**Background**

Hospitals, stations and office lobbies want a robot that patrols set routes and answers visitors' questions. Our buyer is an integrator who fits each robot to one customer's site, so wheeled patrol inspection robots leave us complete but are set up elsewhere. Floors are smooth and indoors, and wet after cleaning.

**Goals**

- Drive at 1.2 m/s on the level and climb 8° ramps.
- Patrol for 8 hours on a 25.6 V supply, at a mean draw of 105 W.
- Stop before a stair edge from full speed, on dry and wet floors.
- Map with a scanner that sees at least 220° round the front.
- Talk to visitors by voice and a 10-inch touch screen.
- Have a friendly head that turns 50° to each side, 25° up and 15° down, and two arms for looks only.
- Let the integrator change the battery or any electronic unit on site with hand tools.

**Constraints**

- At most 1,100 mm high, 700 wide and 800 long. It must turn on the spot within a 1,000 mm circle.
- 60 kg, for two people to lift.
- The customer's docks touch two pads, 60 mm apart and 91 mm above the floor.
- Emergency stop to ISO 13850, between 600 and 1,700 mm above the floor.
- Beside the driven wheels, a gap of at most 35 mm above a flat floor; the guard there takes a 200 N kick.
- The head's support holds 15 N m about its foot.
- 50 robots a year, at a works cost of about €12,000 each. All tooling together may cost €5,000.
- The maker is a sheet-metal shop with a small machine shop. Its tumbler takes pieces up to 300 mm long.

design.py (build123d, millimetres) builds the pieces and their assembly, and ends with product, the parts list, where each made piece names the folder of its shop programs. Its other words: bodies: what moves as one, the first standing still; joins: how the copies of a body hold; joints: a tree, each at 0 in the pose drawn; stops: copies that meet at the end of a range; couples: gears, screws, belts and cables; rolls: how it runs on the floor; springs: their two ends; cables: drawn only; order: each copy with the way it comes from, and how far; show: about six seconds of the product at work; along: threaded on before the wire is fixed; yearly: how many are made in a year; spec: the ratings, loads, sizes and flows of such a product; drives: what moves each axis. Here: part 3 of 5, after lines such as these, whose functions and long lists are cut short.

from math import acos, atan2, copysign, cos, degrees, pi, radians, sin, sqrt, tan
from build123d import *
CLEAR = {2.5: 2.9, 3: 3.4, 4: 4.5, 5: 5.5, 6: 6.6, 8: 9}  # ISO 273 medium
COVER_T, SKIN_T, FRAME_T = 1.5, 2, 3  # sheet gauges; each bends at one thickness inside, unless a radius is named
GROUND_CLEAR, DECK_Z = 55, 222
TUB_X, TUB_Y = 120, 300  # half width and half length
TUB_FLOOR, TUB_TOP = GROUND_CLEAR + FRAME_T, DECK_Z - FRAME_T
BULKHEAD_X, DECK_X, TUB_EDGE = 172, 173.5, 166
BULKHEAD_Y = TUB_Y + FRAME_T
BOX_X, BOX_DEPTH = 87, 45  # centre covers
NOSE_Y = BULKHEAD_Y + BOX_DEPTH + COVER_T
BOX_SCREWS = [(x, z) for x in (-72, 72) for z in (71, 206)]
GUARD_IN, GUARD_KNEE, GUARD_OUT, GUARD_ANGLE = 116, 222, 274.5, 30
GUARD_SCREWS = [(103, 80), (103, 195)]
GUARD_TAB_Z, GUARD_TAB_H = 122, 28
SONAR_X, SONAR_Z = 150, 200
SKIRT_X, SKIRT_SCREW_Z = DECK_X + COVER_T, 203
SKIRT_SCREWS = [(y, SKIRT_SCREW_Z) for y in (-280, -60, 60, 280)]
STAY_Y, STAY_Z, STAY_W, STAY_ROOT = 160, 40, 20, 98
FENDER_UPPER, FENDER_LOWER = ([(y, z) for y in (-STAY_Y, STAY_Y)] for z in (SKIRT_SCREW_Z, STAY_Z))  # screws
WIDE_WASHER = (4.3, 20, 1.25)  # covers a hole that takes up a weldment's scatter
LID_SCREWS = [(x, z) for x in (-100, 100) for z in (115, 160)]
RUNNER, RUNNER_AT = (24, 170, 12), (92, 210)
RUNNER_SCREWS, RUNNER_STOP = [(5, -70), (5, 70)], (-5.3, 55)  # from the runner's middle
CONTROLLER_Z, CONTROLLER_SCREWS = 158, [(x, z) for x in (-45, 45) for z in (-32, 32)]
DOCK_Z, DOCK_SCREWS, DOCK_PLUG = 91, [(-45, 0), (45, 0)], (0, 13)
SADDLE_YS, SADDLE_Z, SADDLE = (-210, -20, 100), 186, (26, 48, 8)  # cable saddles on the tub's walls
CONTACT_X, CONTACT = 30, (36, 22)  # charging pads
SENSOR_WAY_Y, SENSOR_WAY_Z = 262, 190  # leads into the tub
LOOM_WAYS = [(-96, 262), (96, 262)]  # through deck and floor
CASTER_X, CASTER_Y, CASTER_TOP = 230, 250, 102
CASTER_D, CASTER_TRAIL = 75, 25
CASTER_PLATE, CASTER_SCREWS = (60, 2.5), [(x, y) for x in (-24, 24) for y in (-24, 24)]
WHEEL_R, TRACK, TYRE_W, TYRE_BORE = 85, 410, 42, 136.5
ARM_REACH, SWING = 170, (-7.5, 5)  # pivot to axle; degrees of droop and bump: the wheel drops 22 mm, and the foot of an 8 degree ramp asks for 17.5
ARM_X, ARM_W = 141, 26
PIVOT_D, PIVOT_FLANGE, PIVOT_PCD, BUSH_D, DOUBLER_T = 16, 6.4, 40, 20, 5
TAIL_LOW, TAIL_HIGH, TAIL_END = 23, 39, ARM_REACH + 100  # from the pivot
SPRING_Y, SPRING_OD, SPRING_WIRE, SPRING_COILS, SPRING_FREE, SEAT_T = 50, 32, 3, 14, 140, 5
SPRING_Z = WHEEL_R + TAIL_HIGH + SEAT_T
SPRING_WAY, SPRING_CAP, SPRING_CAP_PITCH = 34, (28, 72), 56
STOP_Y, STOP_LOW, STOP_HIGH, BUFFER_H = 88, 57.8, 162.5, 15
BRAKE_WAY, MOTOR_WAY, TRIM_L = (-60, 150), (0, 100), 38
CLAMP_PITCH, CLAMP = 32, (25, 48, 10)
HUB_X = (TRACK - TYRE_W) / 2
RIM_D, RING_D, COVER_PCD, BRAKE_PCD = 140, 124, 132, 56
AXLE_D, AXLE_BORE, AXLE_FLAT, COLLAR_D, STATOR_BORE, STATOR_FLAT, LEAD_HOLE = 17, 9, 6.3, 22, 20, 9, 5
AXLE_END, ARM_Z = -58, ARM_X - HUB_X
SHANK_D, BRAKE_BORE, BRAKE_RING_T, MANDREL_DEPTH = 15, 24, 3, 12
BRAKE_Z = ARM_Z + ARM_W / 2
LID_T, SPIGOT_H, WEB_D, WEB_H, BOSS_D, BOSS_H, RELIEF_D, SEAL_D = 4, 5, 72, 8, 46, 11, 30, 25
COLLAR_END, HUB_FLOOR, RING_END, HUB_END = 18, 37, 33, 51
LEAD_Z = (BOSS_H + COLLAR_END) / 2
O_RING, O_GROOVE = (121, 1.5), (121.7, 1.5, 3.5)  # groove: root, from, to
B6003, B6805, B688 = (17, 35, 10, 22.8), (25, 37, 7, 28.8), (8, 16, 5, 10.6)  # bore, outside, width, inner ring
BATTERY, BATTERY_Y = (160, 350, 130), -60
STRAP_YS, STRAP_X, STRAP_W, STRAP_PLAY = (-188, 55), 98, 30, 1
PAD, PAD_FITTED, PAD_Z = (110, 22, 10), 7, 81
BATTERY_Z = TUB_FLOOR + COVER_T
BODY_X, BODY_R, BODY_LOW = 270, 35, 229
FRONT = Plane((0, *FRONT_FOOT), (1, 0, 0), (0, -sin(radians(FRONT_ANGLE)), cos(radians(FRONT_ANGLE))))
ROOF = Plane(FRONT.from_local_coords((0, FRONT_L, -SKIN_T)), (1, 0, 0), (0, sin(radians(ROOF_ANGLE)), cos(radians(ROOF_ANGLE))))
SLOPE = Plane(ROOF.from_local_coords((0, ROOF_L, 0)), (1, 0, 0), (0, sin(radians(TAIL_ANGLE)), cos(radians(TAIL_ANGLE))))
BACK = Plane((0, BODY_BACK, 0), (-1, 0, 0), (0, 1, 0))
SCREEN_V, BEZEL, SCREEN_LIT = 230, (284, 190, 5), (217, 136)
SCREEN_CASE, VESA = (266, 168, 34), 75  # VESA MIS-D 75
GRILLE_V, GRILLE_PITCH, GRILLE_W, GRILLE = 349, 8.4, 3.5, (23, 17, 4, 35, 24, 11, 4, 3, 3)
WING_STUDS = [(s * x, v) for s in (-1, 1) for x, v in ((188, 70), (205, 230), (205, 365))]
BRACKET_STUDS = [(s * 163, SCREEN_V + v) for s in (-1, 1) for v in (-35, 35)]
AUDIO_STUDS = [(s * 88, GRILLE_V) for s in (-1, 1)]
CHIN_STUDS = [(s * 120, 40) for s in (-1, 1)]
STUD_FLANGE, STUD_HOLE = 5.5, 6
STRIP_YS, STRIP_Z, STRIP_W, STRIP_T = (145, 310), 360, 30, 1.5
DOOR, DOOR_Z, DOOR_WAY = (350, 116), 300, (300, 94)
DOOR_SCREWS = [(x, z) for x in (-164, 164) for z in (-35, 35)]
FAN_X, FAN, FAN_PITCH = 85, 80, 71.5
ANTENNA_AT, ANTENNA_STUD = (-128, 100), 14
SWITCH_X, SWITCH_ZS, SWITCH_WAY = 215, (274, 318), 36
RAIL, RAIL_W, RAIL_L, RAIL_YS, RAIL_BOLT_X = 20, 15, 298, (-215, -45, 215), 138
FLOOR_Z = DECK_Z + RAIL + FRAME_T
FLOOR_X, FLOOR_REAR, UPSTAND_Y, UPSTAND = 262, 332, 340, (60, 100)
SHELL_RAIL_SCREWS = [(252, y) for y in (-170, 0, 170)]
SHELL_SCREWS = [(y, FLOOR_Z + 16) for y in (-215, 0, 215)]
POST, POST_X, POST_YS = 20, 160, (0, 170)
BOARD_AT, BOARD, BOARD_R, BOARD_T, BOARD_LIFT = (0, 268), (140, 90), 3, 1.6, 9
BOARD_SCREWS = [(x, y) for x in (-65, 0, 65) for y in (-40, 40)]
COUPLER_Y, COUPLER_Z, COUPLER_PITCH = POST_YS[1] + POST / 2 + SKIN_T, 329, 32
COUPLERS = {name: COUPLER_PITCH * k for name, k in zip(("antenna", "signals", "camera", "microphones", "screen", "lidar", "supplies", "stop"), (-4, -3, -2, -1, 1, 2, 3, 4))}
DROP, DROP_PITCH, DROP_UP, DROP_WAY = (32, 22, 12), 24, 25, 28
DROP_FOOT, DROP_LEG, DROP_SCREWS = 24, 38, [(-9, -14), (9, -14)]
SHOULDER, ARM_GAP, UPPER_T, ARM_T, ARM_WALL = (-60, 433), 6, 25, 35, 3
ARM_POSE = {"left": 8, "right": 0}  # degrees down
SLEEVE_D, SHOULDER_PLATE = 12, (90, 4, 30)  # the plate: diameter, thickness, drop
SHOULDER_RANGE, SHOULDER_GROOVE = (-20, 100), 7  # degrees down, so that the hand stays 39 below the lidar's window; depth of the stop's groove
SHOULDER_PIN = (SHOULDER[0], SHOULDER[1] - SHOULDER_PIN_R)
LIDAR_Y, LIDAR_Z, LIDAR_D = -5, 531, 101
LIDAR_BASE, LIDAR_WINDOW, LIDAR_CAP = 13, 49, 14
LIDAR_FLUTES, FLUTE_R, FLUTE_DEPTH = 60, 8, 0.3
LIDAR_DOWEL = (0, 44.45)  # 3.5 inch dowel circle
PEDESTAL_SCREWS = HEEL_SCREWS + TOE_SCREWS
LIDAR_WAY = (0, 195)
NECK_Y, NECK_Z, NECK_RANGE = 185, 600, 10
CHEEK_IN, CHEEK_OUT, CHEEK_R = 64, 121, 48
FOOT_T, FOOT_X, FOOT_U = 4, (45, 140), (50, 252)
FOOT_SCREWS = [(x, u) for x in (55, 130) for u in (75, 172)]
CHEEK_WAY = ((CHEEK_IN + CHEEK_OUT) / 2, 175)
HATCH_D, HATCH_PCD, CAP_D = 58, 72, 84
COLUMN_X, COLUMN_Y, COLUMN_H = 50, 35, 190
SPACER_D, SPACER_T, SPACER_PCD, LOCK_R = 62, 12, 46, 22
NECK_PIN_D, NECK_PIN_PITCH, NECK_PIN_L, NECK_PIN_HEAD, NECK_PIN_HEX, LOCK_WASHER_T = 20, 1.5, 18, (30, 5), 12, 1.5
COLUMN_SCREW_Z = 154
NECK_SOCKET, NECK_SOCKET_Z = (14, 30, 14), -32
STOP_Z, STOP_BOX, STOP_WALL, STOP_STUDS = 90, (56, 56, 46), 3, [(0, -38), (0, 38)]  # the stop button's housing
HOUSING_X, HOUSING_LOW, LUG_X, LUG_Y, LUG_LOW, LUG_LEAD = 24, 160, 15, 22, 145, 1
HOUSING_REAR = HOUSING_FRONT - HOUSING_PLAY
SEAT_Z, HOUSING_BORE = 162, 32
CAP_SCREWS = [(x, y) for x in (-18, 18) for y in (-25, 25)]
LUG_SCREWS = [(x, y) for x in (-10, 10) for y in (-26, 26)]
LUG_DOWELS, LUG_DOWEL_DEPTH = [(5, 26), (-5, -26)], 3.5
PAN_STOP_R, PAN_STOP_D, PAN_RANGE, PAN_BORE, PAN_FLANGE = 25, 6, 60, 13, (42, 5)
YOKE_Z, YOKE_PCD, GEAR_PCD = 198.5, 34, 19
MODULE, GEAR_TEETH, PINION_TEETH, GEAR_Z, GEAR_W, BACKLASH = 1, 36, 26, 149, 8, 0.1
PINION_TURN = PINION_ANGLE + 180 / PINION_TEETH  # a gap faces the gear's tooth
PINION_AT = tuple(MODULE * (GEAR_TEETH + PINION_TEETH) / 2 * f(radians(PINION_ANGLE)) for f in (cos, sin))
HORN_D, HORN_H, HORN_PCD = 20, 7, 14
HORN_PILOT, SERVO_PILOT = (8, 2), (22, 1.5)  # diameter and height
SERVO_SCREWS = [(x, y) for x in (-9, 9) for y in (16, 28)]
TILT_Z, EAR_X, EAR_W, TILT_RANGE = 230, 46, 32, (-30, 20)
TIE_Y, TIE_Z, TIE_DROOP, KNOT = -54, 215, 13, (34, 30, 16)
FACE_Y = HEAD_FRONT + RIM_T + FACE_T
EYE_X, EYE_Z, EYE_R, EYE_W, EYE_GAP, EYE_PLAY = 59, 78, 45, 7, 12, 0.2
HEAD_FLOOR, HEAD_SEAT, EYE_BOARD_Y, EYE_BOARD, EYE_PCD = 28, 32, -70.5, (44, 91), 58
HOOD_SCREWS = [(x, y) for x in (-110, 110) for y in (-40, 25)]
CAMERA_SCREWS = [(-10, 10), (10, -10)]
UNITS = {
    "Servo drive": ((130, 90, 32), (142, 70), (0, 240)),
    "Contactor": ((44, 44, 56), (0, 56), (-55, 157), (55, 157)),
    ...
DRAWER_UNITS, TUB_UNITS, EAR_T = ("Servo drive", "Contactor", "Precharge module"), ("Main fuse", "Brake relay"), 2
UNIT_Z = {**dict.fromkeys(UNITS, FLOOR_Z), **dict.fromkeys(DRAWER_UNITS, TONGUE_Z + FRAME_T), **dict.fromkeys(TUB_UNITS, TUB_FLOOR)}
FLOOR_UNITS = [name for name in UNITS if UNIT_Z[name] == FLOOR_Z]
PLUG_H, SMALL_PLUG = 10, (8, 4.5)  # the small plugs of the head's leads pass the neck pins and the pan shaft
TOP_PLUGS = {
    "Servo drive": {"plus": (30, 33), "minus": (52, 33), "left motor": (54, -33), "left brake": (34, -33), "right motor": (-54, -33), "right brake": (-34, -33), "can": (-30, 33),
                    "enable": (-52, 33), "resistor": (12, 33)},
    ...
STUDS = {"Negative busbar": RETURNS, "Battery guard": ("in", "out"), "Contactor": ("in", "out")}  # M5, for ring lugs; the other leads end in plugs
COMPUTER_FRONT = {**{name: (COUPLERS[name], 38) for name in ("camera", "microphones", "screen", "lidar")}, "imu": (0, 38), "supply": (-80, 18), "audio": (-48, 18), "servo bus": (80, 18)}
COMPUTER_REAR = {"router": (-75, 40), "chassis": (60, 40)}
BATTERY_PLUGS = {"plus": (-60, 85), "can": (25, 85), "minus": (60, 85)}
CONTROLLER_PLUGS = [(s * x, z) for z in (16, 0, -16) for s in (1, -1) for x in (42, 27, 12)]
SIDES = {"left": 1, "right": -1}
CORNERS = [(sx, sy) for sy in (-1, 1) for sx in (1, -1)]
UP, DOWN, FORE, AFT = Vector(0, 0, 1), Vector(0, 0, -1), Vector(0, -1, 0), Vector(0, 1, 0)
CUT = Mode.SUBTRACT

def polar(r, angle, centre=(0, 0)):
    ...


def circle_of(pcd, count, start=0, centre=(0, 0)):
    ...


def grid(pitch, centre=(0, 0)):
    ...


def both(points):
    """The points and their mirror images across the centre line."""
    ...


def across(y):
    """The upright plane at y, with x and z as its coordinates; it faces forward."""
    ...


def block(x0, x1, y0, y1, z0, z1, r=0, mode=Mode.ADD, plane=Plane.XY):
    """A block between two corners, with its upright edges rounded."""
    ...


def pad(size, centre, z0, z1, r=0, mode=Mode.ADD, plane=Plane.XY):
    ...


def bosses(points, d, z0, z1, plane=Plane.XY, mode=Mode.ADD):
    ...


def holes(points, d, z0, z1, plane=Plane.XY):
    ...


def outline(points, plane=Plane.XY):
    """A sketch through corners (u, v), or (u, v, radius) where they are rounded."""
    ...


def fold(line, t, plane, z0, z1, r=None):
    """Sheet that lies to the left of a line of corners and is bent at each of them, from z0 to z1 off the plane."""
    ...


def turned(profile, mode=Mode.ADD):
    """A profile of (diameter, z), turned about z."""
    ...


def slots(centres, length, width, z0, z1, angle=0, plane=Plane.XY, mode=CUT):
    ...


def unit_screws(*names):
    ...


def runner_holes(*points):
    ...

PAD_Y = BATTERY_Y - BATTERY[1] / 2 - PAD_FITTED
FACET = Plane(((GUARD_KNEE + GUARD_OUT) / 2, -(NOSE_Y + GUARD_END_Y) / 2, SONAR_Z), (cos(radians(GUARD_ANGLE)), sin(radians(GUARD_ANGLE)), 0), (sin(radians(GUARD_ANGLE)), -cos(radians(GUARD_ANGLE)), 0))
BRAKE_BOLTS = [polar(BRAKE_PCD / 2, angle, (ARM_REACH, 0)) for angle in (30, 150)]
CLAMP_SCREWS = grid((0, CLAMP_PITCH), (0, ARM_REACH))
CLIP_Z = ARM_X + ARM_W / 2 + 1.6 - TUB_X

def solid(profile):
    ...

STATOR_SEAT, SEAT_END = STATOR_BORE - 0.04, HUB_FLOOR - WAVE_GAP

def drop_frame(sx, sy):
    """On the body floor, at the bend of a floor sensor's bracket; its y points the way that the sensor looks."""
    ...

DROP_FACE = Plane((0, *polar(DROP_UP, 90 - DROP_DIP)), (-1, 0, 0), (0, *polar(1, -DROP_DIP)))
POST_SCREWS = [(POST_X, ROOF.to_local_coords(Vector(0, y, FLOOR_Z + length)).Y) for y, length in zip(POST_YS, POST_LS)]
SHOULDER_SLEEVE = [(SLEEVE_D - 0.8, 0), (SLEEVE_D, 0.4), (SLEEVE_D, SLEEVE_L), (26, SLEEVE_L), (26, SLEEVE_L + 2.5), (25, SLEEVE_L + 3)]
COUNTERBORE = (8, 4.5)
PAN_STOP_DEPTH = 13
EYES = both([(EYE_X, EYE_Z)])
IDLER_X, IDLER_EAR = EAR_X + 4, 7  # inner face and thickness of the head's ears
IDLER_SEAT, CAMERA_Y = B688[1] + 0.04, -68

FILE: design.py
def make_brake_body():
    """A power-off brake: a permanent magnet holds the armature until the coil cancels it."""
    with BuildPart() as brake:
        turned([(BRAKE_BORE, BRAKE_Z), (76, BRAKE_Z), (76, -10), (BRAKE_BORE, -10)])
        holes([polar(BRAKE_PCD / 2, a) for a in (120, 240)], 4, BRAKE_Z, BRAKE_Z + 12)
        block(-44, -36, -6, 6, BRAKE_Z + 3, BRAKE_Z + 15, 1)
    return brake.part


def make_brake_armature():
    with BuildPart() as armature:
        turned([(36, -9.7), (76, -9.7), (76, -LID_T), (36, -LID_T)])
        holes(circle_of(BRAKE_PCD, 3, 30), CLEAR[4], -9.7, -LID_T)
        holes(circle_of(BRAKE_PCD, 3, 30), 8.5, -9.7, -7)
    return armature.part


def make_caster_plate():
    with BuildPart() as plate:
        pad((CASTER_PLATE[0],) * 2, (0, 0), -CASTER_PLATE[1], 0, 6)
        turned(solid([(24, -20), (24, -17), (14, -17), (14, -7), (42, -7), (44, -CASTER_PLATE[1])]))
        holes(CASTER_SCREWS, 6.4, -CASTER_PLATE[1], 0)
    return plate.part


CASTER_DROP = CASTER_D / 2 - CASTER_TOP


def make_caster_fork():
    """The swivel race and a blade between the twin wheels."""
    with BuildPart() as fork:
        turned([(14.1, -7.05), (40, -7.05), (44, -10), (44, -21), (38, -25), (0, -25), (0, -20.1), (24.1, -20.1), (24.1, -16.95), (14.1, -16.95)])
        blade = [(17, -24), (-19, -24), (-CASTER_TRAIL - 30, CASTER_DROP, 20), (-CASTER_TRAIL - 8, CASTER_DROP - 30, 15), (12 - CASTER_TRAIL, CASTER_DROP - 14, 10)]
        extrude(outline(blade, Plane.YZ), 4, both=True)
        holes([(-CASTER_TRAIL, CASTER_DROP)], 10.1, -4, 4, Plane.YZ)
    return fork.part


def make_caster_wheel():
    half = [(10, 4.1), (20, 4.1), (20, 5), (CASTER_D, 5, 3), (CASTER_D, 24, 6), (52, 24), (48, 21), (22, 21), (20, 24), (0, 24)]
    with BuildPart() as wheel:
        turned([(d, -z, *r) for d, z, *r in half[::-1]] + half)
    return wheel.part


def make_battery():
    with BuildPart() as pack:
        pad(BATTERY, (0, 0), 0, BATTERY[2], 8)
        chamfer(pack.edges().group_by(Axis.Z)[0], 2)
        for plug in BATTERY_PLUGS.values():
            pad((16, 12), plug, 0, PLUG_H, 2, plane=across(-BATTERY[1] / 2))
        fold([(-45, 0), (-45, -28), (45, -28), (45, 0)], 4, Plane((0, -BATTERY[1] / 2, 0)), BATTERY[2] - 24, BATTERY[2] - 12)
    return pack.part


def make_unit(name, fins=0):
    """A cased unit on its mounting ears, with its studs, and its plugs in their sockets."""
    (long, wide, high), pitch, *_ = UNITS[name]
    with BuildPart() as unit:
        pad((long, wide), (0, 0), 0, high, 3)
        for k in range(fins):
            pad((3, wide * (0.4 if name in TOP_PLUGS else 1)), ((k - (fins - 1) / 2) * 8, 0), high - 8, high, mode=CUT)
        pad((max(long, pitch[0] + 10), max(wide, pitch[1] + 10)), (0, 0), 0, EAR_T, 3)
        holes(grid(pitch), CLEAR[4], 0, EAR_T)
        for terminal, place in TOP_PLUGS.get(name, {}).items():
            if terminal in STUDS.get(name, ()):
                bosses([place], 11, high, high + PLUG_H / 2)
                bosses([place], 5, high, high + PLUG_H)
            else:
                pad((13, 10), place, high, high + PLUG_H, 1.5)
        if name == "Computer":
            for plugs, s in ((COMPUTER_FRONT, 1), (COMPUTER_REAR, -1)):
                for plug in plugs.values():
                    pad((14, 9), plug, s * wide / 2, s * (wide / 2 + PLUG_H), 1.5, plane=Plane.XZ)
    return unit.part


def make_chassis_controller():
    with BuildPart() as unit:
        pad((124, 78), (0, 0), 0, 28, 4)
        holes(CONTROLLER_SCREWS, 4, 0, 9)
        for plug in CONTROLLER_PLUGS:
            pad((11, 9), plug, -PLUG_H, 0, 1)
    return unit.part


def make_charging_block():
    with BuildPart() as unit:
        pad((116, 48), (0, 0), 0, 12, 4)
        for x in (-CONTACT_X, CONTACT_X):
            pad((CONTACT[0] + 6, CONTACT[1] + 6), (x, 0), 12, BOX_DEPTH + 2, 3)
            pad(CONTACT, (x, 0), BOX_DEPTH + 1, BOX_DEPTH + 2, 2, CUT)
        holes(DOCK_SCREWS, 4, 0, 9)
        pad((22, 12), DOCK_PLUG, -PLUG_H, 0, 2)
    return unit.part


def make_charging_contact():
    with BuildPart() as contact:
        pad(CONTACT, (0, 0), 0, 4, 2)
    return contact.part


def make_drop_sensor():
    with BuildPart() as sensor:
        pad(DROP, (0, 0), 0, DROP[2], 2)
        bosses(grid((9, 0)), 5, DROP[2], DROP[2] + 1)
        bosses([(0, 0)], 7, -6, 0)
        holes(grid((DROP_PITCH, 0)), CLEAR[3], 0, DROP[2])
    return sensor.part


SONAR_L = 14


def make_sonar():
    with BuildPart() as sonar:
        turned(solid([(8, -SONAR_L), (8, -11), (22, -11), (22, 0), (26, 0), (26, 1.5), (23, 3), (19, 3), (18, 2), (16, 2), (15.5, 2.8)]))
    return sonar.part


def make_screen():
    with BuildPart() as screen:
        pad(BEZEL, (0, 0), 0, BEZEL[2], 6)
        chamfer(screen.edges().group_by(Axis.Z)[-1], 1.5)
        pad(SCREEN_LIT, (0, 0), BEZEL[2] - 1.5, BEZEL[2], mode=CUT)
        pad(SCREEN_CASE, (0, 0), -SCREEN_CASE[2], 0, 4)
        holes(grid((VESA, VESA)), 4, -SCREEN_CASE[2], 9 - SCREEN_CASE[2])
        for x in (14, 60):
            pad((20, 9), (x, 66), -SCREEN_CASE[2] - PLUG_H, -SCREEN_CASE[2], 1.5)
    return screen.part


def make_screen_glass():
    with BuildPart() as glass:
        pad(SCREEN_LIT, (0, 0), BEZEL[2] - 1.5, BEZEL[2] - 0.3)
    return glass.part

def make_audio_bar():
    """A speaker between the microphones of a line array."""
    with BuildPart() as bar:
        pad((198, 20), (0, 0), -SKIN_T, 0, 4)
        pad((152, 46), (0, 0), -26, 0, 5)
        slots([(0, 0)], 92, 37, -3, 0)
        holes(both([(7 * GRILLE_PITCH, 0), (8 * GRILLE_PITCH, 0)]), 2, -3, 0)
        holes(both([(AUDIO_STUDS[1][0], 0)]), STUD_HOLE, -SKIN_T, 0)
        for x in (-14, -50):
            pad((12, 9), (x, 0), -26 - PLUG_H, -26, 1.5)
    return bar.part


def make_fan():
    with BuildPart() as fan:
        pad((FAN, FAN), (0, 0), 0, 25, 4)
        turned([(34, 0), (76, 0), (76, 25), (34, 25)], CUT)
        with BuildSketch(Plane.XY.offset(22)):
            Rectangle(FAN - 2, 4)
            Rectangle(4, FAN - 2)
        extrude(amount=3)
        for d in (46, 60):
            turned([(d, 23), (d + 4, 23), (d + 4, 25), (d, 25)])
        with Locations(*[Rot(0, 0, 360 * k / 7) * Pos(25, 0, 11) * Rot(45, 0, 0) for k in range(7)]):
            Box(22, 18, 1.2)
        holes(grid((FAN_PITCH, FAN_PITCH)), CLEAR[4], 0, 25)
    return fan.part


DEVICE_L, COUPLER_H = 36, 26


def make_panel_device(head):
    """A 22 mm device, put in from outside; head: its profile above the panel."""
    with BuildPart() as device:
        turned(solid([(20, -DEVICE_L), (20, -14), (22, -14), (22, 0), *head]))
    return device.part


def make_antenna():
    """It radiates from its plastic dome, outside the roof, which is its ground plane; only the stud passes the metal."""
    with BuildPart() as puck:
        turned(solid([(22, -ANTENNA_STUD), (22, 0), (54, 0), (54, 14, 8), (20, 16)]))
    return puck.part


def make_release_switch():
    with BuildPart() as switch:
        add(make_panel_device([(29, 0), (29, 3), (24, 8)]))
        pad((2, 9), (0, 0), 0, 8, mode=CUT)
    return switch.part


def make_neck_socket():
    with BuildPart() as socket:
        pad(NECK_SOCKET, (0, 0), 0, NECK_SOCKET[2] - 4, 1)
        for y in (-9, 0, 9):
            pad(SMALL_PLUG, (0, y), 0, NECK_SOCKET[2], 1)
    return socket.part


def make_main_switch():
    """A battery isolator, put in from inside."""
    with BuildPart() as switch:
        pad((48, 48), (0, 0), -40, 0, 6)
        bosses([(0, 0)], 22, 0, 10)
        pad((5, 20), (0, 0), 10, 26, 2)
        bosses(grid((26, 0)), 10, -50, -40)
    return switch.part


def make_lidar_base():
    with BuildPart() as base:
        turned(solid([(LIDAR_D - 2, 0), (LIDAR_D, 1), (LIDAR_D, LIDAR_BASE - 1.5), (LIDAR_D - 3, LIDAR_BASE)]))
        holes([(0, 0)], 6, 0, 10)
        holes([LIDAR_DOWEL], 4.05, 0, 7)
        bosses([(0, 7)], 11, -LIDAR_D / 2 - 9, 3 - LIDAR_D / 2, Plane.XZ)
    return base.part


def make_lidar_window():
    with BuildPart() as window:
        bosses([(0, 0)], LIDAR_D - 1, LIDAR_BASE, LIDAR_BASE + LIDAR_WINDOW)
    return window.part


LIDAR_H = LIDAR_BASE + LIDAR_WINDOW + LIDAR_CAP


def make_lidar_cap():
    with BuildPart() as cap:
        turned(solid([(LIDAR_D, LIDAR_H - LIDAR_CAP), (LIDAR_D, LIDAR_H - 2), (LIDAR_D - 4, LIDAR_H)]))
        with BuildSketch(Plane.XY.offset(LIDAR_H)):
            with PolarLocations(LIDAR_D / 2 + FLUTE_R - FLUTE_DEPTH, LIDAR_FLUTES):
                Circle(FLUTE_R)
        extrude(amount=3 - LIDAR_CAP, mode=CUT)
    return cap.part


def make_servo():
    with BuildPart() as case:
        block(-12.5, 12.5, -12.5, 32.5, -35, 0, 2)
        bosses([(0, 0)], SERVO_PILOT[0] - 0.02, 0, SERVO_PILOT[1])
        turned(solid([(9.1, -8.1), (9.1, -4.95), (6.1, -4.95), (6.1, SERVO_PILOT[1])]), CUT)
        holes(SERVO_SCREWS, 2.5, -7, 0)
        for x in (-6, 6):
            pad(SMALL_PLUG, (x, 14), -39, -35, 1)
    return case.part


def make_servo_horn():
    under = SERVO_PILOT[1] + 0.1
    with BuildPart() as horn:
        turned(solid([(9, -8), (9, -5), (6, -5), (6, under), (HORN_D, under), (HORN_D, HORN_H)]))
        holes([(0, 0)], HORN_PILOT[0], HORN_H - HORN_PILOT[1] - 0.5, HORN_H)
        holes(circle_of(HORN_PCD, 4, 45), 3, under, HORN_H)
    return horn.part


def make_camera():
    with BuildPart() as camera:
        pad((28, 28), (0, 0), -6, 0, 3)
        turned(solid([(14, 0), (14, 11.5), (12, 12.5)]))
        holes(CAMERA_SCREWS, CLEAR[3], -6, 0)
        pad(SMALL_PLUG, (0, 0), -11, -6, 1)
    return camera.part


# ---------------------------------------------------------------- places and order of assembly

PLACES, BODIES, JOINS = {}, {"frame": []}, []


def at(point, z_dir=UP, x_dir=None):
    return Plane(origin=Vector(point), x_dir=x_dir, z_dir=Vector(z_dir)).location


def on(frame, points, z=0, flip=False):
    """Places at points of a plane or frame, z above it; flipped, they face the other way."""
    frame = frame.location if isinstance(frame, Plane) else frame
    return [frame * Pos(u, v, z) * Rot(180 * flip, 0, 0) for u, v in points]


def copy_of(piece, place, body):
    PLACES.setdefault(piece, []).append(place)
    BODIES.setdefault(body, []).append(name := f"{piece}-{len(PLACES[piece])}")
    return name


def last(piece):
    return f"{piece}-{len(PLACES[piece])}"


def rounded(vector):
    return [round(v, 4) + 0 for v in vector]


def put(piece, places=Location(), way=None, travel=30, body="frame", join=None, to=(), via=None):
    """Steps that put copies in, each along its own z unless a way is given, and join them to others; via: a move before that one."""
    steps = {}
    for place in places if isinstance(places, list) else [places]:
        name = copy_of(piece, place, body)
        JOINS.extend([name, other, join] for other in ([to] if isinstance(to, str) else to))
        steps.setdefault(tuple(rounded(Vector(way) if way else Plane(place).z_dir)), []).append(name)
    route = lambda direction: {"path": [rounded(Vector(direction) * travel), rounded(via)]} if via else {"from": list(direction), "travel": travel}
    return [{"put": names, **route(direction)} for direction, names in steps.items()]


def put_unit(parts, way, travel=30):
    """One step for the parts (piece, place, body) of a bought unit."""
    return [{"put": [copy_of(*part) for part in parts], "from": rounded(Vector(way)), "travel": travel}]


def group(name, steps, way, travel, via=()):
    route = {"path": [rounded(Vector(way) * travel), *map(rounded, via)]} if via else {"from": rounded(Vector(way)), "travel": travel}
    return [{"group": name, "steps": steps}, {"put": ["@" + name], **route}]


def button(d, length, places, body="frame", colour="", more=2, via=None):
    return put(f"{colour}button screw M{d}x{length}".capitalize().replace(" m", " M"), places, travel=length + more, body=body, via=via)


def cap(d, length, places, body="frame"):
    return put(f"Cap screw M{d}x{length}", places, travel=length + 2, body=body)


def clinch(d, places, sheet, body="frame", travel=3):
    return put(f"Clinch nut M{d}", places, travel=travel, body=body, join="press", to=sheet)


def grommet(piece, places, sheet, body="frame"):
    """Its inner lip is squeezed through the hole and springs out behind the sheet."""
    return put(piece, places, travel=10, body=body, join="snap", to=sheet)


def panel_device(piece, places, wall, body="frame", travel=40):
    """A 22 mm device from outside, its nut from inside."""
    return put(piece, places, travel=travel, body=body) + put("Panel nut", [p * Pos(0, 0, -wall) * Rot(180, 0, 0) for p in places], travel=travel, body=body)


def sonars(places, wall):
    return panel_device("Ultrasonic sensor", places, wall, travel=15)


def units(*names):
    """Each is screwed down from above, by its ears."""
    steps = []
    for name in names:
        steps += put(name, on(Plane.XY, UNITS[name][2:], UNIT_Z[name]), UP, 200)
        steps += button(4, 8, on(Plane.XY, unit_screws(name), UNIT_Z[name] + EAR_T), more=170)
    return steps


def unit_nuts(sheet, *names):
    return clinch(4, on(Plane.XY, unit_screws(*names), UNIT_Z[names[0]] - FRAME_T, True), sheet)


def side(s, x):
    """The plane that faces outward at x on one side, with y and z as seen on the left side."""
    return lambda points, flip=False: [at((s * x, y, z), (-s if flip else s, 0, 0), DOWN) for y, z in points]


def end(s):
    """The frame of a bulkhead's outer face, front (-1) or rear (1)."""
    return at((0, s * BULKHEAD_Y, 0), (0, s, 0), (-s, 0, 0))


def wheel_frame(s):
    return at((s * HUB_X, 0, WHEEL_R), (s, 0, 0), DOWN)


def caster_name(sx, sy):
    return f"{'front' if sy < 0 else 'rear'} {'left' if sx > 0 else 'right'} caster"


def chassis_frame():
    """Each sheet gets its nuts on the press; then the frame is MIG-welded, and powder-coated with its threads masked."""
    tub, flange = "Tub-1", TUB_TOP - FRAME_T
    steps = put("Tub")
    steps += clinch(6, on(Plane.XY, both([(RAIL_BOLT_X, y) for y in RAIL_YS]), flange, True), tub, travel=170)
    steps += clinch(5, on(Plane.XY, both(grid((0, SPRING_CAP_PITCH), (ARM_X, SPRING_Y))), flange, True), tub, travel=170)
    steps += clinch(5, on(Plane.XY, both([(STRAP_X, y) for y in STRAP_YS]), GROUND_CLEAR, True), tub) + unit_nuts(tub, *TUB_UNITS)
    steps += put("Pivot doubler", [Pos(s * (TUB_X - FRAME_T - DOUBLER_T / 2), -ARM_REACH, WHEEL_R) for s in SIDES.values()], UP, 170, join="weld", to=tub)
    for name, s in (("front", -1), ("rear", 1)):
        plate = put("Bulkhead", Rot(0, 0, 90 + 90 * s) * Pos(0, -TUB_Y, 0), join="weld", to=tub)
        plate += clinch(4, on(end(s), LID_SCREWS + both(GUARD_SCREWS), -FRAME_T, True), last("Bulkhead"))
        steps += group(f"{name} bulkhead", plate, (0, s, 0), 30)
    for sx, sy in CORNERS:
        bracket = put("Caster bracket", at((sx * CASTER_X, sy * CASTER_Y, CASTER_TOP), UP, (sx, 0, 0)), join="weld", to=[tub, f"Bulkhead-{1 + (sy > 0)}"])
        bracket += clinch(4, side(sx, GUARD_OUT - COVER_T - FRAME_T)([(sy * CASTER_Y, GUARD_TAB_Z)], True), last("Caster bracket"))
        steps += group(caster_name(sx, sy) + " bracket", bracket, (sx, 0, 0), 60)
    for name, s in SIDES.items():
        spot = [(s * ARM_X, STOP_Y)]
        bracket = put("Stop bracket", at((s * TUB_X, STOP_Y, 0), UP, (s, 0, 0)), join="weld", to=tub)
        bracket += clinch(6, on(Plane.XY, spot, STOP_LOW - FRAME_T, True) + on(Plane.XY, spot, STOP_HIGH + FRAME_T), last("Stop bracket"))
        steps += group(f"{name} stop bracket", bracket, (s, 0, 0), 60)
    for sx, sy in CORNERS:
        stay = put("Guard stay", at((0, sy * STAY_Y, 0), UP, (sx, 0, 0)), join="weld", to=tub)
        stay += clinch(4, side(sx, SKIRT_X - FRAME_T)([(sy * STAY_Y, STAY_Z)], True), last("Guard stay"))
        steps += group(caster_name(sx, sy) + " stay", stay, DOWN, 20)
    for k, s in enumerate((-1, 1), 1):
        steps += grommet("Small grommet", on(end(s), both([(SONAR_X, SENSOR_WAY_Z + 5)])), f"Bulkhead-{k}")
    for s in SIDES.values():
        spot = [(s * ARM_X, STOP_Y)]
        steps += put("Buffer", on(Plane.XY, spot, STOP_LOW) + on(Plane.XY, spot, STOP_HIGH, True), travel=12)
        steps += grommet("Small grommet", side(s, TUB_X)([BRAKE_WAY, *both([(SENSOR_WAY_Y, SENSOR_WAY_Z)])]), tub)
        steps += grommet("Slot grommet", side(s, TUB_X)([MOTOR_WAY]), tub)
        steps += put("Cable saddle", side(s, TUB_X - FRAME_T)([(y, SADDLE_Z) for y in SADDLE_YS], True), UP, 70, join="glue", to=tub)
    return steps


def casters():
    steps = []
    for sx, sy in CORNERS:
        name, top = caster_name(sx, sy), Pos(sx * CASTER_X, sy * CASTER_Y, CASTER_TOP)
        axle = top * Pos(0, -CASTER_TRAIL, CASTER_DROP) * Rot(0, 90, 0)
        steps += put_unit([("Caster plate", top, "frame"), ("Caster fork", top, name), ("Caster wheel", axle, name + " wheel")], DOWN, 60)
        steps += button(6, 16, on(top, CASTER_SCREWS, FRAME_T))
        for x, y in CASTER_SCREWS:
            steps += put("Lock nut M6", on(top, [(x, y)], -CASTER_PLATE[1], True), travel=11, via=(x, 3 * y, 0))
    return steps


def bearing(size, place, inner_body, outer_body, way):
    return put_unit([(f"Bearing {size} inner ring", place, inner_body), (f"Bearing {size} outer ring", place, outer_body)], way, 60)


def drive_module(name, s):
    """A hub servo on its swing arm; all its screws get locking compound. The brake's magnet draws the axle's step onto the brake ring, and the clamp holds it there.
    The spring goes in last, from above, with the arm on its lower buffer. Later the wheel comes out sideways, once its guard and the clamp are off."""
    arm, wheel, hub, out, inward = f"{name} swing arm", f"{name} wheel", wheel_frame(s), Vector(s, 0, 0), Vector(-s, 0, 0)
    pivot, root = (-ARM_REACH, WHEEL_R), Pos(s * ARM_X, -ARM_REACH, WHEEL_R)
    steps = put("Pivot pin", side(s, TUB_X)([pivot]), travel=60)
    steps += button(5, 14, side(s, TUB_X - FRAME_T - DOUBLER_T)(circle_of(PIVOT_PCD, 4, 45, pivot), True))

    motor = put("Axle", hub, body=arm)
    motor += put("Lead bush", [hub * at((k * COLLAR_D / 2, 0, LEAD_Z), (k, 0, 0)) for k in (1, -1)], None, 10, arm, "press", last("Axle"))
    motor += put("Axle bush", on(hub, [(0, 0)], AXLE_END, True), None, 10, arm, "press", last("Axle"))
    motor += put("Motor stator", hub, out, 40, arm, "glue", last("Axle"))
    motor += put("Preload washer", hub * Pos(0, 0, SEAT_END), out, 15, arm)
    motor += put("Encoder head", hub, inward, 30, arm, "glue", last("Motor stator"))
    rotor = put("Hub", hub, body=wheel)
    rotor += put("Motor rotor", hub, inward, 40, wheel, "glue", last("Hub"))
    rotor += put("Tyre", hub, out, 50, wheel, "press", last("Hub"))
    rotor += bearing(6003, hub * Pos(0, 0, HUB_FLOOR), arm, wheel, inward)
    JOINS.append([last("Bearing 6003 outer ring"), last("Hub"), "press"])
    JOINS.append([last("Bearing 6003 inner ring"), last("Axle"), "glue"])  # retaining compound, which sets under the washer's preload
    rotor += put("Hub cap", hub * Pos(0, 0, HUB_END), out, 10, wheel, "press", last("Hub"))
    motor += group(f"{name} rotor", rotor, out, 60)
    cover = put("Hub cover", hub, body=wheel)
    cover += bearing(6003, hub * Pos(0, 0, BOSS_H - B6003[2]), arm, wheel, out)
    JOINS.append([last("Bearing 6003 outer ring"), last("Hub cover"), "press"])
    cover += put("Shaft seal", hub, inward, 10, wheel, "press", last("Hub cover"))
    cover += put("Encoder ring", hub, out, 15, wheel, "glue", last("Hub cover"))
    cover += put("O-ring", hub * Pos(0, 0, sum(O_GROOVE[1:]) / 2), out, 20, wheel)
    motor += group(f"{name} hub cover", cover, inward, 80)
    motor += button(4, 12, on(hub, circle_of(COVER_PCD, 6), -LID_T, True), wheel)
    motor += put("Brake armature", hub, inward, 60, wheel)
    motor += button(4, 10, on(hub, circle_of(BRAKE_PCD, 3, 30), -7, True), wheel)
    motor += put("Brake ring", hub * Pos(0, 0, BRAKE_Z), inward, 35, arm)
    motor += put("Brake body", hub, inward, 55, arm)

    lever = put("Swing arm", root, body=arm)
    lever += put("Flanged bush", side(s, ARM_X + ARM_W / 2)([pivot]) + side(s, ARM_X - ARM_W / 2)([pivot], True), None, 15, arm, "press", last("Swing arm"))
    motor += group(f"{name} lever", lever, inward, 60)
    motor += put("Axle clamp", root * Pos(0, ARM_REACH, -AXLE_FLAT), DOWN, 40, arm)
    motor += cap(6, 20, on(root, CLAMP_SCREWS, -AXLE_FLAT - CLAMP[2], True), arm)
    motor += cap(4, 35, side(s, ARM_X - ARM_W / 2)([(y - ARM_REACH, WHEEL_R + z) for y, z in BRAKE_BOLTS], True), arm)
    spot = [(s * ARM_X, SPRING_Y)]
    motor += put("Spring seat", on(Plane.XY, spot, SPRING_Z - SEAT_T), body=arm)
    motor += cap(5, 30, on(Plane.XY, spot, WHEEL_R + TAIL_LOW, True), arm)
    steps += group(f"{name} drive", motor, out, 80)
    steps += put("E-clip", side(s, TUB_X + CLIP_Z)([pivot]), UP, 25, join="snap", to=last("Pivot pin"))
    steps += put("Suspension spring", on(Plane.XY, spot, SPRING_Z), travel=100)
    closure = put("Spring cap", on(Plane.XY, spot, TUB_TOP)) + put("Spring seat", on(Plane.XY, spot, TUB_TOP, True)) + button(5, 16, on(Plane.XY, spot, TUB_TOP + FRAME_T))
    return steps + group(f"{name} spring cap", closure, UP, 40) + button(5, 35, on(Plane.XY, grid((0, SPRING_CAP_PITCH), spot[0]), TUB_TOP + FRAME_T))


def chassis_equipment():
    steps = units(*TUB_UNITS)
    steps += put("Drawer runner", [at((s * RUNNER_AT[0], RUNNER_AT[1], TUB_FLOOR), UP, (s, 0, 0)) for s in SIDES.values()], UP, 170)
    steps += button(4, 14, on(Plane.XY, runner_holes(*RUNNER_SCREWS), GROUND_CLEAR, True))
    steps += put("Battery tray", Pos(0, 0, TUB_FLOOR), UP, 200)
    steps += put("Battery strap", on(Plane.XY, [(0, y) for y in STRAP_YS], BATTERY_Z), UP, 200)
    return steps + button(5, 8, on(Plane.XY, both([(STRAP_X, y) for y in STRAP_YS]), BATTERY_Z + COVER_T), more=170)


def corner_sonars(sx, sy):
    normal, spot = FACET.z_dir, FACET.origin
    return [at((sx * SONAR_X, sy * NOSE_Y, SONAR_Z), (0, sy, 0)), at((sx * spot.X, -sy * spot.Y, SONAR_Z), (sx * normal.X, -sy * normal.Y, 0))]


def chassis_covers():
    steps = []
    for sx, sy in CORNERS:
        guard = put("Corner cover A" if sx * sy < 0 else "Corner cover B", Rot(0, 0, 90 + 90 * sy)) + sonars(corner_sonars(sx, sy), COVER_T)
        steps += group(caster_name(sx, sy) + " guard", guard, (0, sy, 0), 120)
        steps += button(4, 8, on(end(sy), [(-sx * sy * x, z) for x, z in GUARD_SCREWS], COVER_T) + side(sx, GUARD_OUT)([(sy * CASTER_Y, GUARD_TAB_Z)]))
    deck = put("Deck") + grommet("Large grommet", on(Plane.XY, LOOM_WAYS, DECK_Z), "Deck-1")
    for s in SIDES.values():
        deck += clinch(4, side(s, DECK_X - FRAME_T)(SKIRT_SCREWS + FENDER_UPPER, True), "Deck-1")
    steps += group("deck", deck, UP, 40)
    steps += put("Skirt", [Location(), Rot(0, 0, 180)], UP, 180)
    for s in SIDES.values():
        steps += button(4, 8, side(s, SKIRT_X)(SKIRT_SCREWS))
        steps += put("Wheel guard", Rot(0, 0, 90 - 90 * s), (s, 0, 0), 80)
        steps += put("Wide washer", side(s, SKIRT_X + FRAME_T)(FENDER_UPPER + FENDER_LOWER))
        steps += button(4, 12, side(s, SKIRT_X + FRAME_T + WIDE_WASHER[2])(FENDER_UPPER + FENDER_LOWER))
    return steps


def bays():
    """Drawer and battery go into the finished robot, so each comes out again by four screws; the drawer comes right out once its two stop screws are off."""
    face, turn = lambda s, z=0: end(s) * Pos(0, z, FRAME_T), Rot(0, 0, 180)

    def closed(s, piece, cover, steps, travel):
        steps += put("Cover spacer", on(face(s), BOX_SCREWS))
        steps += put(cover, Rot(0, 0, 90 + 90 * s) * Pos(0, -NOSE_Y - FRAME_T, 0), (0, s, 0), 60)
        steps += button(4, 8, on(face(s), BOX_SCREWS, BOX_DEPTH + COVER_T))
        return group(piece.lower(), steps, (0, s, 0), travel) + button(4, 10, on(face(s), LID_SCREWS), more=50)

    rear = put("Drive drawer", turn) + clinch(4, on(end(1), BOX_SCREWS, 0, True), "Drive drawer-1") + unit_nuts("Drive drawer-1", *DRAWER_UNITS)
    rear += put("Chassis controller", face(1, CONTROLLER_Z))
    dock = face(1, DOCK_Z)
    rear += put_unit([("Charging block", dock, "frame"), *(("Charging contact", p, "frame") for p in on(dock, both([(CONTACT_X, 0)]), BOX_DEPTH + 1))], AFT)
    JOINS.extend([f"Charging contact-{k}", "Charging block-1", "glue"] for k in (1, 2))
    rear += button(4, 10, on(face(1, CONTROLLER_Z), CONTROLLER_SCREWS, -FRAME_T, True) + on(dock, DOCK_SCREWS, -FRAME_T, True))
    steps = closed(1, "Drive drawer", "Rear cover", rear + units(*DRAWER_UNITS), 240)
    steps += button(4, 14, on(Plane.XY, runner_holes(RUNNER_STOP), GROUND_CLEAR, True))
    steps += put("Battery", Pos(0, BATTERY_Y, BATTERY_Z), FORE, 480)
    front = put("Battery lid") + clinch(4, on(end(-1), BOX_SCREWS, 0, True), "Battery lid-1")
    front += put("Battery pad", at((0, PAD_Y, PAD_Z), AFT, (1, 0, 0)), join="glue", to="Battery lid-1")
    return steps + closed(-1, "Battery lid", "Front cover", front, 130)


BOARD_FRAME = Pos(*BOARD_AT) * Rot(0, 0, 180)  # its fuses face the service door
SWITCHES = {piece: at((s * SWITCH_X, UPSTAND_Y, z), AFT, (1, 0, 0))
            for piece, (s, z) in zip(("Charge socket", "Main switch", "Reset button", "Release switch"), [(s, z) for s in (-1, 1) for z in SWITCH_ZS])}


def floor_sensor(sx, sy):
    foot = drop_frame(sx, sy)
    face = foot * DROP_FACE.location
    steps = put("Sensor bracket", foot) + clinch(3, on(face, grid((DROP_PITCH, 0)), -COVER_T, True), last("Sensor bracket"))
    steps += put("Drop sensor", face) + cap(3, 16, on(face, grid((DROP_PITCH, 0)), DROP[2]))
    return group(caster_name(sx, sy) + " sensor", steps, UP, 40) + button(4, 8, on(foot, DROP_SCREWS, COVER_T))


def body_frame():
    """The tray is wired on the bench, up to the couplers of its plug panel."""
    floor, low = "Body floor-1", FLOOR_Z - FRAME_T
    tray = put("Body floor") + unit_nuts(floor, *FLOOR_UNITS)
    for corner in CORNERS:
        tray += clinch(4, on(drop_frame(*corner), DROP_SCREWS, -FRAME_T, True), floor)
    tray += put("Board standoff", on(BOARD_FRAME, BOARD_SCREWS, low), DOWN, 15, join="press", to=floor)
    tray += grommet("Large grommet", on(Plane.XY, LOOM_WAYS, FLOOR_Z), floor)
    for piece in ("Charge socket", "Reset button", "Release switch"):
        tray += panel_device(piece, [SWITCHES[piece]], FRAME_T)
    tray += put("Main switch", SWITCHES["Main switch"] * Pos(0, 0, -FRAME_T), FORE) + put("Panel nut", SWITCHES["Main switch"])
    for name, s in SIDES.items():
        screws = [(s * x, y) for x, y in SHELL_RAIL_SCREWS]
        rail = put("Shell rail", Rot(0, 0, 90 - 90 * s))
        rail += clinch(5, side(s, BODY_X - SKIN_T - FRAME_T)(SHELL_SCREWS, True) + on(Plane.XY, screws, FLOOR_Z + FRAME_T), last("Shell rail"))
        tray += group(f"{name} shell rail", rail, UP, 40) + button(5, 8, on(Plane.XY, screws, low, True))
    tray += put("Power board", BOARD_FRAME * Pos(0, 0, FLOOR_Z + BOARD_LIFT))
    tray += button(3, 8, on(BOARD_FRAME, BOARD_SCREWS, FLOOR_Z + BOARD_LIFT + BOARD_T))
    tray += units(*FLOOR_UNITS)
    for corner in CORNERS:
        tray += floor_sensor(*corner)
    for piece, y in zip(("Front post", "Rear post"), POST_YS):
        tray += put(piece, on(Plane.XY, both([(POST_X, y)]), FLOOR_Z))
        tray += button(6, 16, on(Plane.XY, both([(POST_X, y)]), low, True))
    sockets = lambda xs: [at((x, COUPLER_Y, COUPLER_Z), AFT, (1, 0, 0)) for x in xs]
    tray += group("plug panel", put("Plug panel") + panel_device("Coupler", sockets(COUPLERS.values()), SKIN_T), AFT, 50)
    tray += button(4, 12, sockets((-POST_X, POST_X)))
    steps = put("Riser rail", on(Plane.XY, [(0, y) for y in RAIL_YS], DECK_Z))
    steps += group("equipment tray", tray, UP, 40)
    return steps + cap(6, 35, on(Plane.XY, both([(RAIL_BOLT_X, y) for y in RAIL_YS]), FLOOR_Z))


def body_shell():
    """TIG-welded, ground flush and powder-coated. It is fitted out on the bench, and goes on and off with neck and lidar, by ten screws from outside;
    its leads are plugged in last, through the service door."""
    inward, screen = -FRONT.z_dir, FRONT.location * Pos(0, SCREEN_V, 0)
    shell = put("Roof") + clinch(4, on(BACK, [(x, DOOR_Z + z) for x, z in DOOR_SCREWS], -SKIN_T, True), "Roof-1")
    for piece, s in (("Left shell", 1), ("Right shell", -1)):
        shell += put(piece, way=(s, 0, 0), travel=140, join="weld", to="Roof-1")
        shell += put("Weld stud", on(FRONT, [p for p in WING_STUDS if p[0] * s > 0], -SKIN_T, True), travel=5, join="weld", to=f"{piece}-1")
        shell += put("Shoulder plate", side(s, BODY_X - SKIN_T)([SHOULDER], True), join="weld", to=f"{piece}-1")
    shell += put("Front frame", FRONT.location, inward, 20)
    shell += put("Wide washer", on(FRONT, WING_STUDS, -2 * SKIN_T, True), travel=12)
    shell += put("Flange nut", on(FRONT, WING_STUDS, -2 * SKIN_T - WIDE_WASHER[2], True), travel=12)
    panel = put("Front panel", FRONT.location)
    panel += put("Weld stud", on(FRONT, BRACKET_STUDS + AUDIO_STUDS + CHIN_STUDS, -SKIN_T, True), travel=5, join="weld", to="Front panel-1")
    shell += group("front panel", panel, FRONT.z_dir, 30)
    shell += put("Audio bar", on(FRONT, [(0, GRILLE_V)], -2 * SKIN_T), inward, 15)
    shell += put("Screen bracket", screen, inward, 15)
    shell += put("Flange nut", on(FRONT, CHIN_STUDS, -2 * SKIN_T, True) + on(FRONT, BRACKET_STUDS + AUDIO_STUDS, -3 * SKIN_T, True), travel=12)
    shell += put_unit([("Screen", screen, "frame"), ("Screen glass", screen, "frame")], FRONT.z_dir, 60)
    JOINS.append(["Screen glass-1", "Screen-1", "glue"])
    shell += button(4, 8, on(screen, grid((VESA, VESA)), -SCREEN_CASE[2] - SKIN_T, True))
    shell += panel_device("Roof gland", on(ROOF, [LIDAR_WAY]), SKIN_T, travel=15) + panel_device("Antenna", on(SLOPE, [ANTENNA_AT]), SKIN_T)
    for name, s in SIDES.items():
        arm = f"{name} arm"
        shell += put("Sensor strip", at((s * BODY_X, sum(STRIP_YS) / 2, STRIP_Z), (s, 0, 0), AFT))
        shell += sonars(side(s, BODY_X + STRIP_T)([(y, STRIP_Z) for y in STRIP_YS]), STRIP_T + SKIN_T)
        shell += put("Dowel 6x24", side(s, BODY_X + ARM_GAP + SHOULDER_GROOVE - 25)([SHOULDER_PIN]), join="press", to=[f"Shoulder plate-{(3 - s) // 2}", f"{name.capitalize()} shell-1"])
        shell += put("Shoulder washer", side(s, BODY_X)([SHOULDER]), body=arm)
        limb = put(arm.capitalize(), Pos(s * (BODY_X + ARM_GAP), *SHOULDER) * Rot(ARM_POSE[name], 0, 0), body=arm)
        limb += put("Insert M6", side(s, BODY_X + ARM_GAP)([SHOULDER], True), None, 15, arm, "press", last(arm.capitalize()))  # knurled, and melted in
        shell += group(arm, limb, (s, 0, 0), 30)
        shell += put("Wave washer", side(s, BODY_X - SKIN_T - SHOULDER_PLATE[1])([SHOULDER], True), body=arm)
        shell += put("Shoulder sleeve", side(s, BODY_X + ARM_GAP)([SHOULDER], True), body=arm)
        shell += cap(6, 30, side(s, BODY_X + ARM_GAP - SHOULDER_SLEEVE[-1][1])([SHOULDER], True), arm)
    top = put("Top plate", ROOF.location)
    top += clinch(6, on(ROOF, both(FOOT_SCREWS), -SKIN_T - FRAME_T, True), "Top plate-1")
    top += clinch(4, on(ROOF, PEDESTAL_SCREWS, -SKIN_T - FRAME_T, True), "Top plate-1")
    steps = group("shell", shell + group("top plate", top, DOWN, 300) + lidar() + fork(), UP, 320)
    steps += button(6, 16, on(ROOF, both(POST_SCREWS)), colour="yellow ")
    for s in SIDES.values():
        steps += button(5, 10, side(s, BODY_X)(SHELL_SCREWS), colour="yellow ")
    hatch = BACK.location * Pos(0, DOOR_Z, 0)
    door = put("Service door", hatch) + put("Fan", on(hatch, both([(FAN_X, 0)]), 0, True))
    fan_screws = both(grid((FAN_PITCH, FAN_PITCH), (FAN_X, 0)))
    door += button(4, 35, on(hatch, fan_screws, SKIN_T)) + put("Lock nut M4", on(hatch, fan_screws, -25, True), travel=10)
    return steps + group("service door", door, AFT, 50) + button(4, 8, on(hatch, DOOR_SCREWS, SKIN_T))


def lidar():
    foot = Pos(0, LIDAR_Y, LIDAR_Z)
    steps = put("Lidar pedestal", foot)
    steps += put("Dowel 4x8", on(foot, [LIDAR_DOWEL], -FRAME_T), join="press", to="Lidar pedestal-1")
    steps += put_unit([(f"Lidar {part}", foot, "frame") for part in ("base", "window", "cap")], UP)
    steps += button(6, 10, on(foot, [(0, 0)], -FRAME_T, True))
    return group("lidar", steps, UP, 180) + button(4, 12, on(ROOF, PEDESTAL_SCREWS, FRAME_T))


NECK = Pos(0, NECK_Y, NECK_Z)
HEAD = NECK * Pos(0, 0, TILT_Z)
STOP_SEAT = NECK * at((0, COLUMN_Y, STOP_Z), AFT, (-1, 0, 0))
PAN_SERVO = NECK * Pos(*PINION_AT, GEAR_Z - HORN_H)
TILT_SERVO = HEAD * at((EAR_X - FRAME_T, 0, 0), (1, 0, 0), AFT)

def column():
    """Its sides get their nuts on the press; then it is TIG-welded, ground flush and powder-coated."""
    root = [(NECK_Y, NECK_Z)]
    screws = circle_of(SPACER_PCD, 3, 270, root[0])
    steps = put("Column band", NECK, body="neck")
    for name, s in SIDES.items():
        plate = put("Column side", NECK * Pos(s * (COLUMN_X - FRAME_T / 2), 0, 0), body="neck", join="weld", to="Column band-1")
        plate += clinch(4, side(s, COLUMN_X - FRAME_T)(screws, True), last("Column side"), "neck")
        steps += group(f"{name} column side", plate, (s, 0, 0), 30)
    steps += put("Weld stud", on(STOP_SEAT, STOP_STUDS), travel=5, body="neck", join="weld", to="Column band-1")
    steps += grommet("Small grommet", STOP_SEAT, "Column band-1", "neck")
    for s in SIDES.values():
        steps += put("Neck spacer", side(s, COLUMN_X)(root), body="neck")
        steps += cap(4, 14, side(s, COLUMN_X + SPACER_T - COUNTERBORE[1])(screws), "neck")
        steps += put("Neck friction washer", side(s, COLUMN_X + SPACER_T)(root), body="neck", join="glue", to=last("Neck spacer"))
    box = put("Stop housing", STOP_SEAT, body="neck") + panel_device("Stop button", [STOP_SEAT * Pos(0, 0, STOP_BOX[2])], STOP_WALL, "neck", 45)
    return steps + group("stop housing", box, AFT, 30) + put("Flange nut", on(STOP_SEAT, STOP_STUDS, STOP_WALL), travel=12, body="neck")


def cheek_box(s):
    """A TIG-welded box, ground flush and powder-coated."""
    steps = put("Cheek outer plate", NECK * Pos(s * (CHEEK_OUT - FRAME_T / 2), 0, 0))
    steps += clinch(3, side(s, CHEEK_OUT - FRAME_T)(circle_of(HATCH_PCD, 3, 90, (NECK_Y, NECK_Z)), True), last("Cheek outer plate"))
    steps += put("Cheek band", NECK * Pos(s * CHEEK_WAY[0], 0, 0), (-s, 0, 0), join="weld", to=last("Cheek outer plate"))
    steps += put("Cheek inner plate", NECK * Pos(s * (CHEEK_IN + FRAME_T / 2), 0, 0), (-s, 0, 0), join="weld", to=last("Cheek band"))
    steps += put("Cheek foot", on(ROOF, [(s * CHEEK_WAY[0], 0)]), -ROOF.z_dir, join="weld", to=[last("Cheek inner plate"), last("Cheek outer plate")])
    steps += grommet("Foot grommet", on(ROOF, [(s * CHEEK_WAY[0], CHEEK_WAY[1])], 0, True), last("Cheek foot"))
    socket = side(s, CHEEK_IN + FRAME_T)([(NECK_Y, NECK_Z + NECK_SOCKET_Z)])
    return steps + put("Neck socket", socket, travel=10, via=(0, 0, -NECK_SOCKET_Z), join="glue", to=last("Cheek inner plate"))


def fork():
    """The column turns between the cheeks on two hollow pins. Two screws, reached under the cheek caps, lock it.
    The cheeks are slid on from the sides and pinned on the bench, so they find their own width and line before they are screwed to the roof."""
    root, lock = [(NECK_Y, NECK_Z)], [(NECK_Y, NECK_Z + LOCK_R)]
    steps = column()
    for name, s in SIDES.items():
        steps += group(f"{name} cheek", cheek_box(s), (s, 0, 0), 40)
        steps += put("Lock washer", side(s, CHEEK_IN + FRAME_T)(root), travel=80, body="neck")
        steps += put("Neck pin", side(s, CHEEK_IN + FRAME_T + LOCK_WASHER_T)(root), travel=80, body="neck")
        steps += put("Pin bush", side(s, CHEEK_IN + FRAME_T + LOCK_WASHER_T + NECK_PIN_HEAD[1])(root), None, 80, "neck", "press", last("Neck pin"))
        steps += put("Washer M6", side(s, CHEEK_IN + FRAME_T)(lock), travel=80, body="neck") + cap(6, 16, side(s, CHEEK_IN + FRAME_T + 1.6)(lock), "neck")
    return group("fork", steps, ROOF.z_dir, 8, via=[ROOF.y_dir * 60, UP * 150]) + button(6, 16, on(ROOF, both(FOOT_SCREWS), FOOT_T))


def cheek_caps():
    """They close the hatches once the head's leads are plugged into the neck sockets."""
    steps = []
    for s in SIDES.values():
        steps += put("Cheek cap", side(s, CHEEK_OUT)([(NECK_Y, NECK_Z)]))
        steps += button(3, 8, side(s, CHEEK_OUT + COVER_T)(circle_of(HATCH_PCD, 3, 90, (NECK_Y, NECK_Z))), colour="yellow ")
    return steps


def pan_unit():
    """It lifts out of the column by two screws. The front one draws it onto its seat; the rear one clamps a shim that is peeled to 0.1 mm under that column's gap,
    so that no wall is dished. The screws of gear, pinion and yoke get locking compound."""
    steps = put("Pan housing", NECK, body="neck")
    steps += bearing(6805, NECK * Pos(0, 0, SEAT_Z), "yoke", "neck", UP)
    steps += put("Bearing spacer", NECK * Pos(0, 0, SEAT_Z + B6805[2]), body="neck")
    steps += bearing(6805, NECK * Pos(0, 0, COLUMN_H - B6805[2]), "yoke", "neck", UP)
    JOINS.extend([f"Bearing 6805 outer ring-{k}", "Pan housing-1", "press"] for k in (1, 2))
    steps += put("Dowel 6x24", NECK * Pos(0, PAN_STOP_R, COLUMN_H - PAN_STOP_DEPTH + 0.5), body="neck", join="press", to="Pan housing-1")
    steps += put("Column cap", NECK * Pos(0, 0, COLUMN_H), body="neck")
    steps += button(3, 8, on(NECK, CAP_SCREWS, COLUMN_H + FRAME_T), "neck")
    steps += put("Pan shaft", NECK, UP, 50, "yoke")
    steps += put("Pan gear", NECK * Pos(0, 0, GEAR_Z), DOWN, 30, "yoke")
    steps += cap(3, 16, on(NECK, circle_of(GEAR_PCD, 3), GEAR_Z, True), "yoke")
    steps += put("Dowel 3x6", on(NECK, LUG_DOWELS, LUG_LOW + LUG_DOWEL_DEPTH - 0.3, True), body="neck", join="press", to="Pan housing-1")
    drive = put("Servo plate", NECK * Pos(0, 0, LUG_LOW - FRAME_T), body="neck")
    drive += put_unit([("Servo", PAN_SERVO, "neck"), ("Servo horn", PAN_SERVO * Rot(0, 0, PINION_TURN), "pan pinion")], DOWN)
    drive += button(2.5, 8, on(PAN_SERVO, SERVO_SCREWS, FRAME_T), "neck")
    pinion = PAN_SERVO * Pos(0, 0, HORN_H) * Rot(0, 0, PINION_TURN)
    drive += put("Pan pinion", pinion, body="pan pinion")
    drive += button(3, 12, on(pinion, circle_of(HORN_PCD, 4, 45), GEAR_W), "pan pinion")
    steps += group("pan drive", drive, DOWN, 30)
    steps += button(3, 8, on(NECK, LUG_SCREWS, LUG_LOW - FRAME_T, True), "neck")
    steps += put("Peel shim", NECK * at((0, HOUSING_REAR, COLUMN_SCREW_Z), AFT), body="neck", join="glue", to="Pan housing-1")
    steps = group("pan unit", steps, UP, 110)
    faces = [NECK * at((0, s * COLUMN_Y, COLUMN_SCREW_Z), (0, s, 0)) for s in (-1, 1)]
    return steps + put("Washer M8", faces, body="neck") + button(8, 14, [p * Pos(0, 0, 1.6) for p in faces], "neck")


def yoke():
    steps = put("Tilt yoke", NECK * Pos(0, 0, YOKE_Z), body="yoke")
    steps += button(3, 8, on(NECK, circle_of(YOKE_PCD, 4, 45), YOKE_Z + FRAME_T), "yoke")
    steps += put("Cable liner", NECK * Pos(0, 0, YOKE_Z + FRAME_T), UP, 60, "yoke", "press", "Pan shaft-1")
    tie = NECK * Pos(0, TIE_Y, TIE_Z)
    steps += put("Bow tie", tie, FORE, body="yoke")
    seat = tie * at((0, 5 - KNOT[2], 0), FORE)
    steps += put("Washer M8", seat, body="yoke") + button(8, 25, [seat * Pos(0, 0, 1.6)], "yoke")
    steps += put("Lock nut M8", tie * at((0, FRAME_T, 0), AFT), travel=15, body="yoke")
    steps += put_unit([("Servo", TILT_SERVO, "yoke"), ("Servo horn", TILT_SERVO, "head")], (-1, 0, 0), 10)
    return steps + button(2.5, 8, on(TILT_SERVO, SERVO_SCREWS, FRAME_T), "yoke")


def head():
    face = lambda y: HEAD * across(y).location
    eye_screws = [p for eye in EYES for p in circle_of(EYE_PCD, 3, 0, eye)]
    camera = face(CAMERA_Y) * Pos(-EYE_X, EYE_Z, 0)
    idler = HEAD * at((-IDLER_X - IDLER_EAR + B688[2], 0, 0), (-1, 0, 0))
    steps = put("Head frame", HEAD, body="head")
    steps += put("Insert M3", on(face(EYE_BOARD_Y), eye_screws, 0, True) + on(camera, CAMERA_SCREWS, 0, True), None, 10, "head", "press", "Head frame-1")  # melted in
    steps += bearing(688, idler, "yoke", "head", (-1, 0, 0))
    JOINS.append(["Bearing 688 outer ring-1", "Head frame-1", "glue"])
    steps += put("Eye diffuser", on(face(FACE_Y), EYES), body="head")
    steps += put("Face panel", HEAD * Pos(0, FACE_Y, 0), FORE, 20, "head", "glue", "Head frame-1")
    steps += put("Eye board", on(face(EYE_BOARD_Y + BOARD_T), EYES), AFT, 20, "head")
    steps += button(3, 6, on(face(EYE_BOARD_Y + BOARD_T), eye_screws, 0, True), "head")
    steps += put("Camera", camera, AFT, 30, "head")
    steps += button(3, 12, on(camera, CAMERA_SCREWS, -6, True), "head")
    steps = group("head", steps, UP, 90)
    steps += button(3, 12, on(TILT_SERVO, circle_of(HORN_PCD, 4, 45), HORN_H + IDLER_EAR), "head")
    steps += put("Idler screw", HEAD * at((-EAR_X, 0, 0), (-1, 0, 0)), body="yoke")
    steps += put("Lock nut M6", HEAD * at((FRAME_T - EAR_X, 0, 0), (1, 0, 0)), travel=12, body="yoke")
    hood = put("Hood", HEAD, body="head")
    hood += put("Insert M3", on(HEAD, HOOD_SCREWS, HEAD_SEAT, True), None, 10, "head", "press", "Hood-1")  # melted in
    return steps + group("hood", hood, UP, 150) + button(3, 10, on(HEAD, HOOD_SCREWS, HEAD_FLOOR, True), "head", more=50)


ORDER = [*chassis_frame(), *casters(), *drive_module("left", 1), *drive_module("right", -1), *chassis_equipment(), *chassis_covers(),
         *body_frame(), *body_shell(), *pan_unit(), *yoke(), *head(), *cheek_caps(), *bays()]
